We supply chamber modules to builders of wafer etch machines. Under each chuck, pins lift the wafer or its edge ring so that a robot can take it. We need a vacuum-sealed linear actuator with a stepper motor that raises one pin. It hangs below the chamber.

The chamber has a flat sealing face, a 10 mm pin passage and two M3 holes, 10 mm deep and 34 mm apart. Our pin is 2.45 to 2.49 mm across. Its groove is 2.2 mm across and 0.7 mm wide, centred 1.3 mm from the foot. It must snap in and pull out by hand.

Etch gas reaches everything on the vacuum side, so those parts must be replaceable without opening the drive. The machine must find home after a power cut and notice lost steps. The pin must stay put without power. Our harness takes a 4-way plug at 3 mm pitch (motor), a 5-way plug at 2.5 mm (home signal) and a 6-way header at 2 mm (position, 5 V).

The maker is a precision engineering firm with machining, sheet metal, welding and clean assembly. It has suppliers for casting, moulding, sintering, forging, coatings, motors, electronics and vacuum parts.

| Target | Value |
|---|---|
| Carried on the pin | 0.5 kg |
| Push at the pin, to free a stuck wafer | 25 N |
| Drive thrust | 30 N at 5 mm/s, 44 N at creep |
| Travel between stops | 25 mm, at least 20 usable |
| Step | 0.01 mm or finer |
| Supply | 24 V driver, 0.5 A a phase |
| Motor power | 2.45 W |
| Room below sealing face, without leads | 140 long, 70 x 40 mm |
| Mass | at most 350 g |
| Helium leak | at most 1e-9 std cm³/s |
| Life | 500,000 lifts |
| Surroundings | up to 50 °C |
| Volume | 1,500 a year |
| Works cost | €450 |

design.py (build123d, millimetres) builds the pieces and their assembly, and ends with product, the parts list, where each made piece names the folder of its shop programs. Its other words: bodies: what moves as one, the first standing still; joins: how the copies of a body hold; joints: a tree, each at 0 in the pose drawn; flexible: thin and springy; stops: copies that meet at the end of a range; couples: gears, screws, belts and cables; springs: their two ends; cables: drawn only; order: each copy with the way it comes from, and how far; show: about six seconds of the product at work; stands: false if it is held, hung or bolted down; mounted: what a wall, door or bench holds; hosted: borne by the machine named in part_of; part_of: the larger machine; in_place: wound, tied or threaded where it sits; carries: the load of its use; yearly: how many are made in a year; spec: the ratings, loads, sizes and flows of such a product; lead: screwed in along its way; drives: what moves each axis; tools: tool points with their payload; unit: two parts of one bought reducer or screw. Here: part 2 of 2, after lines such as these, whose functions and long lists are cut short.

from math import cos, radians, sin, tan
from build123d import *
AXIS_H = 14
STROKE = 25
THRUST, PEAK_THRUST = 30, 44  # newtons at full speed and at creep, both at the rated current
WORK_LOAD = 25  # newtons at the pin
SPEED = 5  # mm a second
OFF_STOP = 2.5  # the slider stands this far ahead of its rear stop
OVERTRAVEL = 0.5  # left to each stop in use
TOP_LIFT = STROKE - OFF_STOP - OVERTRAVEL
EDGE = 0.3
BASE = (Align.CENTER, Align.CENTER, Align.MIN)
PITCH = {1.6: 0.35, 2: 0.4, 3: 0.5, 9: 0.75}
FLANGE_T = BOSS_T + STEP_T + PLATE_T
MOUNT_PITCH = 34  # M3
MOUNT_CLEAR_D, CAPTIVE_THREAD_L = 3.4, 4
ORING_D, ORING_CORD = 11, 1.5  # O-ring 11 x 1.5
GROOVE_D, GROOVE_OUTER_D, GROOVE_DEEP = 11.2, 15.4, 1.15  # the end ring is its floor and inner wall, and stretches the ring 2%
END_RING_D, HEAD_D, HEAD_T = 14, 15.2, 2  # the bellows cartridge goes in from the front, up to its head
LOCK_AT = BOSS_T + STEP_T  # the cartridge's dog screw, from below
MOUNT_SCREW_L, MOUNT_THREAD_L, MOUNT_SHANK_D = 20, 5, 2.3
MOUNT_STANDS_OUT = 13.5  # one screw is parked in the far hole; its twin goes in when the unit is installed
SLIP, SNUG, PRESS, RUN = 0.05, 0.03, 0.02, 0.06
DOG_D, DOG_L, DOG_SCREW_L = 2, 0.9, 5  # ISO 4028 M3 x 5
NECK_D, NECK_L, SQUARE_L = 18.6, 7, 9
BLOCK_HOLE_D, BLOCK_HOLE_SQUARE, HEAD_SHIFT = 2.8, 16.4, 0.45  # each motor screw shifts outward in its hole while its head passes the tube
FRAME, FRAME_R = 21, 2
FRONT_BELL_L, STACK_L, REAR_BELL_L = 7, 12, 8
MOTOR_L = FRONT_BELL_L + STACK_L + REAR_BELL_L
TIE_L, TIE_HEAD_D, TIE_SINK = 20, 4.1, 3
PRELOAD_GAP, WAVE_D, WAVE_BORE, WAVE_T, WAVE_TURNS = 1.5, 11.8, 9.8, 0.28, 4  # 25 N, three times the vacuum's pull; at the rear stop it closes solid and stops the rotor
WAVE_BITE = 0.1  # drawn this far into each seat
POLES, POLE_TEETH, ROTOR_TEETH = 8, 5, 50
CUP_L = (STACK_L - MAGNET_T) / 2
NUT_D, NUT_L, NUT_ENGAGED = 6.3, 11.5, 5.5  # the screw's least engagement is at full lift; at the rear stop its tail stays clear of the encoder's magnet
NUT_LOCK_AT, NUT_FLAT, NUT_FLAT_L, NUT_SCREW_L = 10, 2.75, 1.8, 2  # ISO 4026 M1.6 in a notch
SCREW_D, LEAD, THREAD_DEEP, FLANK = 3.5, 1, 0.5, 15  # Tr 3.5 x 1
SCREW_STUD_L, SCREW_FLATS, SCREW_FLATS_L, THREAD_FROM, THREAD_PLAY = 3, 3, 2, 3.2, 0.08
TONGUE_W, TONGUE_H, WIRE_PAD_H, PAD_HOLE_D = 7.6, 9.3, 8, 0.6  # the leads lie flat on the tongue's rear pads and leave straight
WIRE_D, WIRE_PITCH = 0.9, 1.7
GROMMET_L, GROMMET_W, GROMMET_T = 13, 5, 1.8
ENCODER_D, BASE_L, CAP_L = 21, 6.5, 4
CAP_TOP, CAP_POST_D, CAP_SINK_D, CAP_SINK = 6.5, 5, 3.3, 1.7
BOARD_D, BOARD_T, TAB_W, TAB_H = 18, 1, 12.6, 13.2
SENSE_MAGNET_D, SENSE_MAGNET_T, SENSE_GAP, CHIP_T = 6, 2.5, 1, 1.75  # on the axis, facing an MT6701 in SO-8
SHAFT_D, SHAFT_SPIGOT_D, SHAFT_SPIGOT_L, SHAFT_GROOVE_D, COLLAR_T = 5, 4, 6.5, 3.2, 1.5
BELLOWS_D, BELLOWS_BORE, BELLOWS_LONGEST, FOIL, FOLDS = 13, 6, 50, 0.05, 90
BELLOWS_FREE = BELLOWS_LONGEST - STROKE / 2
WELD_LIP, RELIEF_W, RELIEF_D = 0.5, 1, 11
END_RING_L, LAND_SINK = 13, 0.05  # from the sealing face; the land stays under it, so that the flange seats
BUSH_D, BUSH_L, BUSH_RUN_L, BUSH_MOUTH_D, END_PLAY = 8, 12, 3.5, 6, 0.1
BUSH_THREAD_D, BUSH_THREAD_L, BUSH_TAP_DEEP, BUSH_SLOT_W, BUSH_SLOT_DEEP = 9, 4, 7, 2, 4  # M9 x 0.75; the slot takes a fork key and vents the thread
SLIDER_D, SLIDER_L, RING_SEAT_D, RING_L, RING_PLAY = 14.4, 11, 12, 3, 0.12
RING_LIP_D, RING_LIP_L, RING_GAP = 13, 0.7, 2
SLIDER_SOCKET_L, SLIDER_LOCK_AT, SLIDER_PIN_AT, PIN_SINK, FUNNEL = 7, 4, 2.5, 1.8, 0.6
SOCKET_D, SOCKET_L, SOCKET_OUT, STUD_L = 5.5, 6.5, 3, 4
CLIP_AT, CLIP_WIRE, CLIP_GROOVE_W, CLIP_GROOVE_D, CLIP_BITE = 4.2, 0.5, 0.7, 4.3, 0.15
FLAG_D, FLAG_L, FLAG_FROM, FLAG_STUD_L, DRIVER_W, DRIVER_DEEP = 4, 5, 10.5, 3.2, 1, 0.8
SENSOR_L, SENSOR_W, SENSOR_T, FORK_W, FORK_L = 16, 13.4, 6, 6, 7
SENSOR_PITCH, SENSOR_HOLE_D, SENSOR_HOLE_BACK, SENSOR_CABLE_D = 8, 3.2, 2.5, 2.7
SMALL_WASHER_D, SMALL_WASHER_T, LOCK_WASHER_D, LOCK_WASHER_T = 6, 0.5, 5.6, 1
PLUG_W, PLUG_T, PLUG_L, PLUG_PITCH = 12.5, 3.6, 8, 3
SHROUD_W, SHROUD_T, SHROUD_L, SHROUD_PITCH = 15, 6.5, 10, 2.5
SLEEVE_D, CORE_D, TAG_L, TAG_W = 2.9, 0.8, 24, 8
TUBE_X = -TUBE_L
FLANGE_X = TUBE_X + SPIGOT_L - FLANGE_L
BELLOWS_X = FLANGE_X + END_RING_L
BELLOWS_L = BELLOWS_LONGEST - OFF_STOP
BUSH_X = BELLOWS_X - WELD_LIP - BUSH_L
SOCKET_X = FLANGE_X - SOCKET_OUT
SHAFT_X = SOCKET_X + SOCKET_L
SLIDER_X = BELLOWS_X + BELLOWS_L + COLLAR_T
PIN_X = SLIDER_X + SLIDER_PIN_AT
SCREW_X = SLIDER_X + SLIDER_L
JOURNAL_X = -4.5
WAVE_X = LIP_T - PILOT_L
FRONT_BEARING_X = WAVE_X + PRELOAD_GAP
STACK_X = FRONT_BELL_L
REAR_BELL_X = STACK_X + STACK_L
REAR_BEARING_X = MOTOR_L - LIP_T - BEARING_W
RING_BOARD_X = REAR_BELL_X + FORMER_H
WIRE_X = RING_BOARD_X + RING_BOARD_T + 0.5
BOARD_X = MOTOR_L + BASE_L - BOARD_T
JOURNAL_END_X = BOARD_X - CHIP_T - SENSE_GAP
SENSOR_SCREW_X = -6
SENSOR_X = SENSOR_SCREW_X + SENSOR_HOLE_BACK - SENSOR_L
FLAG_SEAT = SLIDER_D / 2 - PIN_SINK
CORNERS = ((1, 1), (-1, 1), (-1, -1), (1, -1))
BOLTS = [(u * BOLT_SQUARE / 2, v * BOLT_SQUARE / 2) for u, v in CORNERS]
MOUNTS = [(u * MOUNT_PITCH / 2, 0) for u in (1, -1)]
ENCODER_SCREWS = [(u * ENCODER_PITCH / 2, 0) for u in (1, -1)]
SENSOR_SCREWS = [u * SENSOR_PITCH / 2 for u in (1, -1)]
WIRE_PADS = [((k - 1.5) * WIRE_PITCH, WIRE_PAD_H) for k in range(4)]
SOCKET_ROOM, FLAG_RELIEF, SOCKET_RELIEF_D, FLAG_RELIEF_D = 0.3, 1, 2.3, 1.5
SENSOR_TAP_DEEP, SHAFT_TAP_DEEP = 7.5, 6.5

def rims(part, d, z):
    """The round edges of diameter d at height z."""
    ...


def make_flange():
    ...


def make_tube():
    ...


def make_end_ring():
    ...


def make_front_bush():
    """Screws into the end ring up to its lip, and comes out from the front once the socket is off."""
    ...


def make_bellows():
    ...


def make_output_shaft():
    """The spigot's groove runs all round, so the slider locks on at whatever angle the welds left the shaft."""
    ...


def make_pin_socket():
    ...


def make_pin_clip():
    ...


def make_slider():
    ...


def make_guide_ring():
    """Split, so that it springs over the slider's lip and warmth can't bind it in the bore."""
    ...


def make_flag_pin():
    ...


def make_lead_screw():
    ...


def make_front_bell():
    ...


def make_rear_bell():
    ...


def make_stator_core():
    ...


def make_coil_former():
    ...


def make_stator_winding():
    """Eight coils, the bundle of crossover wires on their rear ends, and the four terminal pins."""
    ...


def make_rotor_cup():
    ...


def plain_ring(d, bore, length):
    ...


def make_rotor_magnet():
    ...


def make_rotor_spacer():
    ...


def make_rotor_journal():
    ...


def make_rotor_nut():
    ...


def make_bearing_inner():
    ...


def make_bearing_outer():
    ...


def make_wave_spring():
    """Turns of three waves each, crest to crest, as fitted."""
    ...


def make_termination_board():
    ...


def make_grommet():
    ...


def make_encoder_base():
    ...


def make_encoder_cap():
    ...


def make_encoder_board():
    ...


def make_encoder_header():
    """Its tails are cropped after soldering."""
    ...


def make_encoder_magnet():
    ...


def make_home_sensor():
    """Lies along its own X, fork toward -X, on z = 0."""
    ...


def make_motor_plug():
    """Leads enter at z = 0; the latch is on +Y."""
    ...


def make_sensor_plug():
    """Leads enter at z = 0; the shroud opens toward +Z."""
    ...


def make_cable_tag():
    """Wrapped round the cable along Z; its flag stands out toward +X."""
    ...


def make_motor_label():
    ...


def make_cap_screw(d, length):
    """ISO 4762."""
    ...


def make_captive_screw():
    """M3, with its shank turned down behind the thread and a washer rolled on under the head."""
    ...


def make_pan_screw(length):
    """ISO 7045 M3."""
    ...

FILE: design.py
def make_dog_screw():
    """ISO 4028 M3; z = 0 is the shoulder that bears, and the dog points to -Z."""
    with BuildPart() as screw:
        Cylinder(3 / 2, DOG_SCREW_L - DOG_L, align=BASE)
        chamfer(screw.edges().filter_by(GeomType.CIRCLE), 0.2)
        with Locations((0, 0, -DOG_L)):
            Cylinder(DOG_D / 2, DOG_L, align=BASE)
        with BuildSketch(Plane.XY.offset(DOG_SCREW_L - DOG_L)):
            RegularPolygon(1.5 / 2, 6, major_radius=False)
        extrude(amount=-2, mode=Mode.SUBTRACT)
    return screw.part


def make_nut_screw():
    """ISO 4026 M1.6; z = 0 is its top."""
    with BuildPart() as screw:
        with Locations((0, 0, -NUT_SCREW_L)):
            Cylinder(1.6 / 2, NUT_SCREW_L, align=BASE)
        chamfer(rims(screw.part, 1.6, -NUT_SCREW_L), 0.2)
        with BuildSketch():
            RegularPolygon(0.7 / 2, 6, major_radius=False)
        extrude(amount=-0.8, mode=Mode.SUBTRACT)
    return screw.part


def make_o_ring():
    with BuildPart() as ring:
        Torus((ORING_D + ORING_CORD) / 2, ORING_CORD / 2)
    return ring.part


def at(x, y=0, z=0):
    """A place at station x, y and z off the axis, for a piece that lies along the axis."""
    return Plane((x, y, AXIS_H + z), x_dir=(0, 1, 0), z_dir=(1, 0, 0)).location


def upright(x, y, z):
    """A place at station x, y and z off the axis, for a piece that stands up."""
    return Location((x, y, AXIS_H + z))


FLIP = Rot(0, 180, 0)
TOP = AXIS_H + FRAME / 2
SENSOR_TOP = FRAME / 2 + SENSOR_T
MOUNT_HEAD_X = FLANGE_X + FLANGE_T + MOUNT_STANDS_OUT

MOTOR_PLUG = Plane(Location((-50, 7, 60), (53, -69, -46)))
SENSOR_PLUG = Plane(Location((-22, 12.5, 70), (36, -9, -54)))
TAG = Plane(Location((-0.5, 1, 44), (-29, -32, -145)))

if __name__ == "__main__":
    former, cup = make_coil_former(), make_rotor_cup()
    inner_ring, outer_ring, dog_screw = make_bearing_inner(), make_bearing_outer(), make_dog_screw()
    motor_screw, tie_screw, encoder_screw, sensor_screw = make_cap_screw(2, 12), make_cap_screw(2, TIE_L), make_cap_screw(1.6, 12), make_pan_screw(12)
    small_washer, lock_washer = plain_ring(SMALL_WASHER_D, 3.2, SMALL_WASHER_T), plain_ring(LOCK_WASHER_D, 3.1, LOCK_WASHER_T)
    assembly = Compound(children=[
        at(FLANGE_X) * make_flange(),  # Flange-1
        at(FLANGE_X + GROOVE_DEEP - ORING_CORD / 2) * make_o_ring(),  # O-ring-1
        at(MOUNT_HEAD_X, MOUNT_PITCH / 2) * make_captive_screw(),  # Captive screw-1
        at(FLANGE_X) * make_end_ring(),  # End ring-1
        at(BUSH_X) * make_front_bush(),  # Front bush-1
        at(BELLOWS_X) * make_bellows(),  # Bellows-1
        at(SHAFT_X) * make_output_shaft(),  # Output shaft-1
        at(SOCKET_X) * make_pin_socket(),  # Pin socket-1
        at(SOCKET_X + CLIP_AT) * make_pin_clip(),  # Pin clip-1
        at(SLIDER_X) * make_slider(),  # Slider-1
        at(SLIDER_X + SLIDER_L - RING_LIP_L - END_PLAY / 2) * FLIP * make_guide_ring(),  # Guide ring-1
        upright(SLIDER_X + SLIDER_LOCK_AT, 0, -SHAFT_GROOVE_D / 2 - DOG_L) * FLIP * dog_screw,  # Dog screw-1
        upright(PIN_X, 0, FLAG_SEAT) * Rot(0, 0, 90) * make_flag_pin(),  # Flag pin-1
        at(SCREW_X) * make_lead_screw(),  # Lead screw-1
        at(TUBE_X) * make_tube(),  # Tube-1
        upright(FLANGE_X + LOCK_AT, 0, (SNUG - END_RING_D) / 2) * FLIP * dog_screw,  # Dog screw-2
        *[at(-SQUARE_L, u, v) * FLIP * motor_screw for u, v in BOLTS],  # Motor screw
        at(0) * make_front_bell(),  # Front bell-1
        at(WAVE_X - WAVE_BITE) * make_wave_spring(),  # Wave spring-1
        *[at(x) * outer_ring for x in (FRONT_BEARING_X, REAR_BEARING_X)],  # Bearing outer ring
        *[at(x) * inner_ring for x in (FRONT_BEARING_X, REAR_BEARING_X)],  # Bearing inner ring
        at(JOURNAL_X) * make_rotor_journal(),  # Rotor journal-1
        at(JOURNAL_X) * make_rotor_nut(),  # Rotor nut-1
        upright(JOURNAL_X + NUT_LOCK_AT, 0, NUT_FLAT + NUT_SCREW_L) * make_nut_screw(),  # Nut screw-1
        at(STACK_X) * cup,  # Rotor cup-1
        at(STACK_X + CUP_L) * make_rotor_magnet(),  # Rotor magnet-1
        at(REAR_BELL_X - CUP_L) * Rot(0, 0, 180 / ROTOR_TEETH) * cup,  # Rotor cup-2
        at(REAR_BELL_X) * make_rotor_spacer(),  # Rotor spacer-1
        at(STACK_X) * make_stator_core(),  # Stator core-1
        at(STACK_X) * FLIP * former,  # Coil former-1
        at(REAR_BELL_X) * former,  # Coil former-2
        at(STACK_X) * make_stator_winding(),  # Stator winding-1
        at(RING_BOARD_X) * make_termination_board(),  # Termination board-1
        at(REAR_BELL_X) * make_rear_bell(),  # Rear bell-1
        *[at(MOTOR_L - TIE_SINK, u, v) * tie_screw for u, v in BOLTS],  # Tie screw
        upright(WIRE_X, 0, FRAME / 2) * Rot(0, 0, 90) * make_grommet(),  # Grommet-1
        at(STACK_X + EDGE) * make_motor_label(),  # Motor label-1
        at(MOTOR_L) * make_encoder_base(),  # Encoder base-1
        at(JOURNAL_END_X - SENSE_MAGNET_T) * make_encoder_magnet(),  # Encoder magnet-1
        at(BOARD_X) * make_encoder_board(),  # Encoder board-1
        at(BOARD_X + BOARD_T) * make_encoder_header(),  # Encoder header-1
        at(MOTOR_L + BASE_L) * make_encoder_cap(),  # Encoder cap-1
        *[at(MOTOR_L + BASE_L + CAP_L - CAP_SINK, u, v) * encoder_screw for u, v in ENCODER_SCREWS],  # Encoder screw
        upright(SENSOR_X, 0, FRAME / 2) * make_home_sensor(),  # Home sensor-1
        *[upright(SENSOR_SCREW_X, u, SENSOR_TOP) * small_washer for u in SENSOR_SCREWS],  # Washer
        *[upright(SENSOR_SCREW_X, u, SENSOR_TOP + SMALL_WASHER_T) * lock_washer for u in SENSOR_SCREWS],  # Lock washer
        *[upright(SENSOR_SCREW_X, u, SENSOR_TOP + SMALL_WASHER_T + LOCK_WASHER_T) * sensor_screw for u in SENSOR_SCREWS],  # Sensor screw
        MOTOR_PLUG.location * make_motor_plug(),  # Motor plug-1
        SENSOR_PLUG.location * make_sensor_plug(),  # Sensor plug-1
        TAG.location * make_cable_tag(),  # Cable tag-1
    ])


def copies(name, count):
    return [f"{name}-{k + 1}" for k in range(count)]


def thread(male, d, start, end, pitch=None):
    return {"male": male, "d": d, "pitch": pitch or PITCH[d], "from": list(start), "to": list(end)}


def made(folder, material, finish, *threads, **more):
    return {"folder": folder, "material": material, "finish": finish, **({"threads": list(threads)} if threads else {}), **more}


STATOR = "frameless hybrid stepper motor stator, 21 mm, 2 phases, 2.5 V 0.49 A 5.1 ohm"
ROTOR = "frameless hybrid stepper motor rotor, 50 teeth, 1.8 degrees, cups clocked, bonded and ground as one"
SCREW_SET = "rolled lead screw Tr3.5x1 with M2 end and polymer nut"
BEARING = "ball bearing MR128ZZ 8x12x3.5"
STATOR_PARTS = ["Stator core-1", *copies("Coil former", 2), "Stator winding-1"]
ROTOR_PARTS = ["Rotor cup-1", "Rotor magnet-1", "Rotor cup-2"]
FORWARD, REARWARD, UP, DOWN = [-1, 0, 0], [1, 0, 0], [0, 0, 1], [0, 0, -1]


def put(names, way, travel):
    return {"put": names if isinstance(names, list) else [names], "from": way, "travel": travel}


def motor_screw_step(k):
    """Its head, 2 high, slides along the tube and steps into line in the neck."""
    u, v = CORNERS[k]
    return {"put": [f"Motor screw-{k + 1}"], "path": [[2 + END_PLAY - NECK_L, 0, 0], [0, u * HEAD_SHIFT, v * HEAD_SHIFT], [-SQUARE_L, 0, 0], [0, u * 5, v * 5]]}


def way_point(p, direction):
    return ["frame", [round(v, 2) for v in Vector(p)], [round(v, 3) for v in Vector(direction).normalized()]]


SLEEVE = [((14, 5, 33), (-6, 3.5, 2.5)), ((1.5, 9, 39), (-9, 0.5, 4)), ((-23, 8, 48), (-12, -1, 3.5)), ((-42, 6, 53), (-9, 0, 2.5))]
WIRE_COLOURS = ("green plastic", "#9fd49a plastic", "#f0a0a8 plastic", "red plastic")


JACKET = [((SENSOR_X + SENSOR_L, 0, TOP + SENSOR_T / 2), REARWARD), ((4.5, 0, 35.5), UP), (TAG.origin, TAG.z_dir),
          (TAG.origin + TAG.z_dir * (TAG_L + 3), TAG.z_dir)]
CORE_COLOURS = ("brown plastic", "black plastic", "white plastic", "blue plastic")


def motor_lead(k):
    """From its pad up through the grommet, along inside the sleeve, and out to its contact."""
    u, lay = WIRE_PADS[k][0], Vector(0, (k % 2 - 0.5) * WIRE_D, (k // 2 - 0.5) * WIRE_D)
    return {"d": WIRE_D, "finish": WIRE_COLOURS[k], "through": [
        way_point((WIRE_X, u, AXIS_H + WIRE_PAD_H), UP), way_point((WIRE_X, u, TOP + GROMMET_T), UP),
        *[way_point(Vector(p) + lay, d) for p, d in SLEEVE],
        way_point(MOTOR_PLUG.from_local_coords(((1.5 - k) * PLUG_PITCH, 0, 1)), MOTOR_PLUG.z_dir)]}


def sensor_core(k):
    """From the sensor along inside the jacket, and out to its contact."""
    return {"d": CORE_D, "finish": CORE_COLOURS[k], "through": [
        *[way_point(Vector(p) + Vector(0, (k - 1.5) * CORE_D / 2, 0), d) for p, d in JACKET],
        way_point(SENSOR_PLUG.from_local_coords(((1 - k) * SHROUD_PITCH, 0, 1)), SENSOR_PLUG.z_dir)]}


product = {
    "name": "Vacuum pin lifter",
    "yearly": 1500,
    "part_of": "wafer etch chamber",
    "stands": False,
    "mounted": ["Flange-1"],
    "pieces": {
        "Flange": made("flange", "stainless steel 316", "stainless steel",
                       *[thread(False, 3, (u, v, FLANGE_T), (u, v, FLANGE_T - CAPTIVE_THREAD_L)) for u, v in MOUNTS],
                       thread(False, 3, (0, -AXIS_H, LOCK_AT), (0, -END_RING_D / 2, LOCK_AT))),
        "Tube": made("tube", "stainless steel 304", "stainless steel"),
        "End ring": made("end_ring", "stainless steel 316", "stainless steel",
                         thread(False, BUSH_THREAD_D, (0, 0, LAND_SINK), (0, 0, BUSH_TAP_DEEP - 1.5 * PITCH[BUSH_THREAD_D]))),
        "Front bush": made("front_bush", "PTFE", "white plastic", thread(True, BUSH_THREAD_D, (0, 0, BUSH_THREAD_L), (0, 0, 0))),  # bears the etch gases
        "Output shaft": made("output_shaft", "stainless steel 316", "stainless steel", thread(False, 3, (0, 0, 0), (0, 0, SHAFT_TAP_DEEP - 1))),
        "Pin socket": made("pin_socket", "stainless steel 316", "stainless steel", thread(True, 3, (0, 0, SOCKET_L + STUD_L), (0, 0, SOCKET_L + RELIEF_W))),
        "Pin clip": made("pin_clip", "stainless spring steel 301", "stainless steel", flexible=True),
        "Slider": made("slider", "stainless steel 303", "stainless steel", thread(False, 2, (0, 0, SLIDER_L), (0, 0, SLIDER_SOCKET_L)),
                       thread(False, 2, (0, FLAG_SEAT, SLIDER_PIN_AT), (0, SHAFT_SPIGOT_D / 2, SLIDER_PIN_AT)),
                       thread(False, 3, (0, -SLIDER_D / 2, SLIDER_LOCK_AT), (0, -SHAFT_SPIGOT_D / 2, SLIDER_LOCK_AT))),
        "Guide ring": made("guide_ring", "acetal (POM)", "white plastic", flexible=True),
        "Flag pin": made("flag_pin", "stainless steel 420", "stainless steel", thread(True, 2, (0, 0, -FLAG_STUD_L), (0, 0, -FLAG_RELIEF))),
        "Front bell": made("front_bell", "aluminium 6061-T6", "#1c2024 paint"),  # both bells are electrocoated
        "Rear bell": made("rear_bell", "aluminium 6061-T6", "#1c2024 paint"),
        "Rotor journal": made("rotor_journal", "brass C360", "brass"),
        "Rotor spacer": made("rotor_spacer", "brass C360", "brass"),
        "Termination board": made("termination_board", "FR4", "green"),
        "Grommet": made("grommet", "PA6", "#c9c67c plastic"),
        "Encoder base": made("encoder_base", "PBT-GF30", "black plastic"),
        "Encoder cap": made("encoder_cap", "PBT-GF30", "black plastic"),
        "Encoder board": made("encoder_board", "FR4", "green"),
        "Bellows": {"bought": f"edge-welded bellows {BELLOWS_D} x {BELLOWS_BORE} x {BELLOWS_FREE}, {FOLDS} folds of {FOIL} foil, 0.11 N/mm",
                    "material": "stainless steel AM350", "finish": "stainless steel", "grams": 7.4, "flexible": True},
        "Rotor nut": {"bought": SCREW_SET, "material": "PPS-GF40", "finish": "#4a4238 plastic", "grams": 0.4},  # bearing-grade PPS
        "Lead screw": {"bought": SCREW_SET, "material": "stainless steel 303", "finish": "stainless steel", "grams": 2.2,
                       "threads": [thread(True, 2, (0, 0, 0), (0, 0, -SCREW_STUD_L))]},
        "Stator core": {"bought": STATOR, "material": "electrical steel M270-35A", "finish": "#1c2024 paint", "grams": 21},
        "Coil former": {"bought": STATOR, "material": "PA6-GF30", "finish": "white plastic", "grams": 0.15},
        "Stator winding": {"bought": STATOR, "material": "copper", "finish": "copper", "grams": 2.8},
        "Rotor cup": {"bought": ROTOR, "material": "electrical steel M270-35A", "finish": "steel", "grams": 2.2},
        "Rotor magnet": {"bought": ROTOR, "material": "NdFeB magnet", "finish": "nickel", "grams": 0.5},
        "Bearing outer ring": {"bought": BEARING, "material": "bearing steel 100Cr6", "finish": "steel", "grams": 0.7},
        "Bearing inner ring": {"bought": BEARING, "material": "bearing steel 100Cr6", "finish": "steel", "grams": 0.4},
        "Wave spring": {"bought": f"multi-turn wave spring {WAVE_BORE} x {WAVE_D}, {WAVE_TURNS} turns of {WAVE_T}, free height 2.7, 25 N at {PRELOAD_GAP}",
                        "material": "stainless spring steel 301", "finish": "stainless steel", "grams": 0.3, "flexible": True},
        "Encoder magnet": {"bought": "encoder magnet 6 x 2.5, magnetised across its diameter", "material": "NdFeB magnet", "finish": "nickel", "grams": 0.5},
        "Encoder header": {"bought": "JST S6B-PH-K header, 6 ways", "material": "PA6", "finish": "#e9e6bd plastic", "grams": 0.4},
        "Home sensor": {"bought": "U-shaped photomicrosensor PM-U25, 5 to 24 V 15 mA, with cable", "material": "PBT-GF30", "finish": "#24292e plastic", "grams": 3},
        "Motor plug": {"bought": "crimp plug, 4 ways, 3 mm pitch, 3 A", "material": "PA6", "finish": "white plastic", "grams": 0.8},
        "Sensor plug": {"bought": "shrouded crimp plug, 5 ways, 2.5 mm pitch, 3 A", "material": "PA6", "finish": "#eeeedc plastic", "grams": 1},
        "Cable tag": {"bought": "self-adhesive flag label", "material": "PET", "finish": "white plastic", "grams": 0.1},
        "Motor label": {"bought": "self-adhesive label 13 x 30", "material": "PET", "finish": "white plastic", "grams": 0.05},
        "O-ring": {"bought": f"ORING {ORING_D}x{ORING_CORD}", "material": "rubber FKM"},
        "Captive screw": {"bought": "captive socket cap screw M3x20 with washer, A4", "material": "stainless steel 316", "finish": "stainless steel", "grams": 1.3, "hosted": True,
                          "threads": [thread(True, 3, (0, 0, MOUNT_THREAD_L - MOUNT_SCREW_L), (0, 0, -MOUNT_SCREW_L))]},
        "Dog screw": {"bought": "set screw with dog point ISO 4028 M3x5, A2", "material": "stainless steel 304", "finish": "stainless steel", "grams": 0.2,
                      "threads": [thread(True, 3, (0, 0, DOG_SCREW_L - DOG_L), (0, 0, 0))]},
        "Washer": {"bought": "small washer ISO 7092 M3, A2", "material": "stainless steel 304", "finish": "stainless steel", "grams": 0.08},
        "Lock washer": {"bought": "spring lock washer DIN 7980 M3, A2", "material": "stainless steel 304", "finish": "stainless steel", "grams": 0.1},
        "Nut screw": {"bought": "ISO4026 M1.6x2", "finish": "stainless steel"},
        "Motor screw": {"bought": "ISO4762 M2x12", "finish": "stainless steel"},
        "Tie screw": {"bought": "ISO4762 M2x20", "finish": "blackened steel"},
        "Encoder screw": {"bought": "ISO4762 M1.6x12", "finish": "blackened steel"},
        "Sensor screw": {"bought": "ISO7045 M3x12", "finish": "stainless steel"},
    },
    "bodies": {
        "frame": [],
        "slider": ["Output shaft-1", "Pin socket-1", "Pin clip-1", "Slider-1", "Guide ring-1", "Dog screw-1", "Flag pin-1", "Lead screw-1"],
        "rotor": ["Rotor journal-1", "Rotor nut-1", "Nut screw-1", *ROTOR_PARTS, "Rotor spacer-1", *copies("Bearing inner ring", 2), "Encoder magnet-1"],
    },
    "joins": [
        # laser, lip to lip, passivated and helium-tested; the same weld at the shaft's collar stands under "springs" as a seat
        ["Bellows-1", "End ring-1", "weld"],
        ["O-ring-1", "End ring-1", "press"],  # held by its own stretch on the groove's inner wall
        # pulsed laser, all round, under argon, outside the vacuum and 50 mm from any plastic; the flat undersides of flange and block lie on one fixture
        ["Tube-1", "Flange-1", "weld"],
        ["Guide ring-1", "Slider-1", "snap"],
        ["Pin clip-1", "Pin socket-1", "snap"],
        ["Rotor nut-1", "Rotor journal-1", "glue"],  # and locked by its screw; a press would swell the bearing seat round it
        *[[part, "Rotor journal-1", "press"] for part in ("Rotor cup-1", "Rotor cup-2", *copies("Bearing inner ring", 2))],
        # thread locker; the dog, motor, tie and encoder screws have it too, and socket and bush in the vacuum go in dry
        ["Lead screw-1", "Slider-1", "glue"], ["Flag pin-1", "Slider-1", "glue"], ["Nut screw-1", "Rotor journal-1", "glue"],
        ["Encoder magnet-1", "Rotor journal-1", "glue"],
        ["Termination board-1", "Stator winding-1", "solder"],
        ["Encoder header-1", "Encoder board-1", "solder"],
        ["Grommet-1", "Rear bell-1", "glue"],  # the same epoxy pots the leads
        ["Motor label-1", "Stator core-1", "glue"],
    ],
    "joints": [
        {"name": "lift", "type": "slide", "on": "frame", "moves": "slider", "at": [SLIDER_X + SLIDER_L / 2, 0, AXIS_H], "axis": FORWARD,
         "range": [-OFF_STOP, STROKE - OFF_STOP]},
        {"name": "rotor", "type": "hinge", "on": "frame", "moves": "rotor", "at": [STACK_X + STACK_L / 2, 0, AXIS_H], "axis": REARWARD},
    ],
    "stops": [{"joint": "lift", "at": end, "between": ["Flag pin-1", "Tube-1"]} for end in (-OFF_STOP, STROKE - OFF_STOP)],
    "couples": [{"follows": "rotor", "drive": "lift", "ratio": 360 / LEAD, "between": ["Rotor nut-1", "Lead screw-1"], "unit": True}],
    "springs": [{"copy": "Bellows-1", "from": ["frame", [BELLOWS_X, 0, AXIS_H]], "to": ["slider", [BELLOWS_X + BELLOWS_L, 0, AXIS_H]]}],
    "drives": [{"joint": "lift", "by": ["Stator core-1", "Rotor cup-1"], "rated": THRUST, "peak": PEAK_THRUST, "speed": SPEED}],
    "tools": [{"on": "Pin socket-1", "at": [SOCKET_X, 0, AXIS_H], "payload_kg": 0.5}],
    # Rails, all from the host tool, whose emergency stop cuts the chopper:
    # 24 V chopper, 0.49 A a phase and half of it at rest -> motor plug -> four 28 AWG leads in the sleeve -> termination board -> windings A and B
    # 24 V, 15 mA -> sensor plug -> four-core cable -> home sensor; its light-on and dark-on outputs go back in the same cable
    # 5 V, 30 mA -> the host's own lead, plugged into the encoder header -> encoder board; A, B and index go back the same way
    "cables": [
        *[motor_lead(k) for k in range(4)],
        {"d": SLEEVE_D, "finish": "black rubber", "through": [way_point(p, d) for p, d in SLEEVE]},
        *[sensor_core(k) for k in range(4)],
        {"d": SENSOR_CABLE_D, "finish": "black rubber", "through": [way_point(p, d) for p, d in JACKET]},
    ],
    "order": [
        {"group": "socket", "steps": [{"put": ["Pin socket-1"]}, {"put": ["Pin clip-1"], "in_place": "opened"}]},  # pushed on from the side
        {"group": "cartridge", "steps": [
            {"put": ["Output shaft-1"]}, put("Bellows-1", FORWARD, 60), put("End ring-1", FORWARD, 15), put("Front bush-1", FORWARD, 15), put("@socket", FORWARD, 12)]},
        {"group": "carriage", "steps": [{"put": ["Slider-1"]}, put("Guide ring-1", REARWARD, 6), put("Lead screw-1", REARWARD, 6)]},
        {"group": "rotor", "steps": [
            {"put": ["Rotor journal-1"]}, put("Rotor nut-1", FORWARD, 14), put("Nut screw-1", UP, 5),
            put(ROTOR_PARTS, REARWARD, 26), put("Rotor spacer-1", REARWARD, 14),
            put(["Bearing inner ring-1", "Bearing outer ring-1"], FORWARD, 10), put(["Bearing inner ring-2", "Bearing outer ring-2"], REARWARD, 10),
            put("Encoder magnet-1", REARWARD, 5)]},
        # the harness comes with its plug and grommet on; it is soldered to the board here, and the rear bell's notch passes round it
        {"group": "stator", "steps": [{"put": STATOR_PARTS}, put("Termination board-1", REARWARD, 5)]},
        {"group": "board", "steps": [{"put": ["Encoder board-1"]}, put("Encoder header-1", REARWARD, 5)]},
        {"group": "motor", "steps": [
            {"put": ["Front bell-1"]}, put("Wave spring-1", REARWARD, 10), put("@rotor", REARWARD, 12), put("@stator", REARWARD, 28),
            put("Rear bell-1", REARWARD, 14), put(copies("Tie screw", 4), REARWARD, 25), put("Grommet-1", UP, 5), put("Encoder base-1", REARWARD, 6),
            put("@board", REARWARD, 5), put("Encoder cap-1", REARWARD, 8), put(copies("Encoder screw", 2), REARWARD, 16),
            {**put("@carriage", FORWARD, STROKE + NUT_L), "lead": LEAD, "at": [0, 0, AXIS_H]}]},
        {"put": ["Tube-1"]},
        put("@motor", REARWARD, 30),
        *[motor_screw_step(k) for k in range(4)],  # while the flange is still off, and leaves the driver a straight way
        put("Flag pin-1", UP, 10),
        put("Flange-1", FORWARD, 10),
        put("@cartridge", FORWARD, 75),
        put("Dog screw-2", DOWN, 12),
        put("Dog screw-1", DOWN, 12),  # last, with end ring and slider already at their angles, so that the bellows stands untwisted
        put("Home sensor-1", UP, 10),
        put(copies("Washer", 2), UP, 5),
        put(copies("Lock washer", 2), UP, 5),
        put(copies("Sensor screw", 2), UP, 15),
        put("O-ring-1", FORWARD, 6),
        put("Captive screw-1", REARWARD, 10),
        put("Motor label-1", [0, -1, 1], 8),
        put("Cable tag-1", UP, 10),
        put("Motor plug-1", FORWARD, 10),
        put("Sensor plug-1", UP, 10),
    ],
    "show": [
        {"move": {"lift": OVERTRAVEL - OFF_STOP}, "seconds": (OFF_STOP - OVERTRAVEL) / SPEED, "steady": True},  # home: the flag breaks the beam
        {"move": {"lift": 5}, "seconds": (5 + OFF_STOP - OVERTRAVEL) / SPEED, "steady": True},  # up to the wafer
        {"move": {"lift": 6}, "seconds": 1, "steady": True},  # touch it slowly
        {"move": {"lift": TOP_LIFT}, "seconds": (TOP_LIFT - 6) / SPEED, "steady": True},  # lift it for the robot's blade
    ],
    "carries": [{"on": ["Pin socket-1"], "newtons": THRUST, "way": REARWARD}],
    "spec": {
        "grams": 300,
        "volts": 24, "watts": 2.45,
        "mates": [["Flange-1", f"holes {MOUNT_PITCH}"]],
        "loads": [{"joint": "lift", "newtons": PEAK_THRUST}],
        "work": [{"drive": "lift", "by": "motor", "out": "lift", "travel": STROKE, "newtons": WORK_LOAD, "rated": THRUST}],  # the bellows takes under 2 N more
        # the chamber's vacuum reaches the inside of the bellows through the bush's vent
        "flows": [{"of": "air", "bar": 1, "in": [FLANGE_X + 2, (BUSH_MOUTH_D + BUSH_D) / 4, AXIS_H], "out": [BELLOWS_X + 2, (SHAFT_D + BELLOWS_BORE) / 4, AXIS_H]}],
    },
}
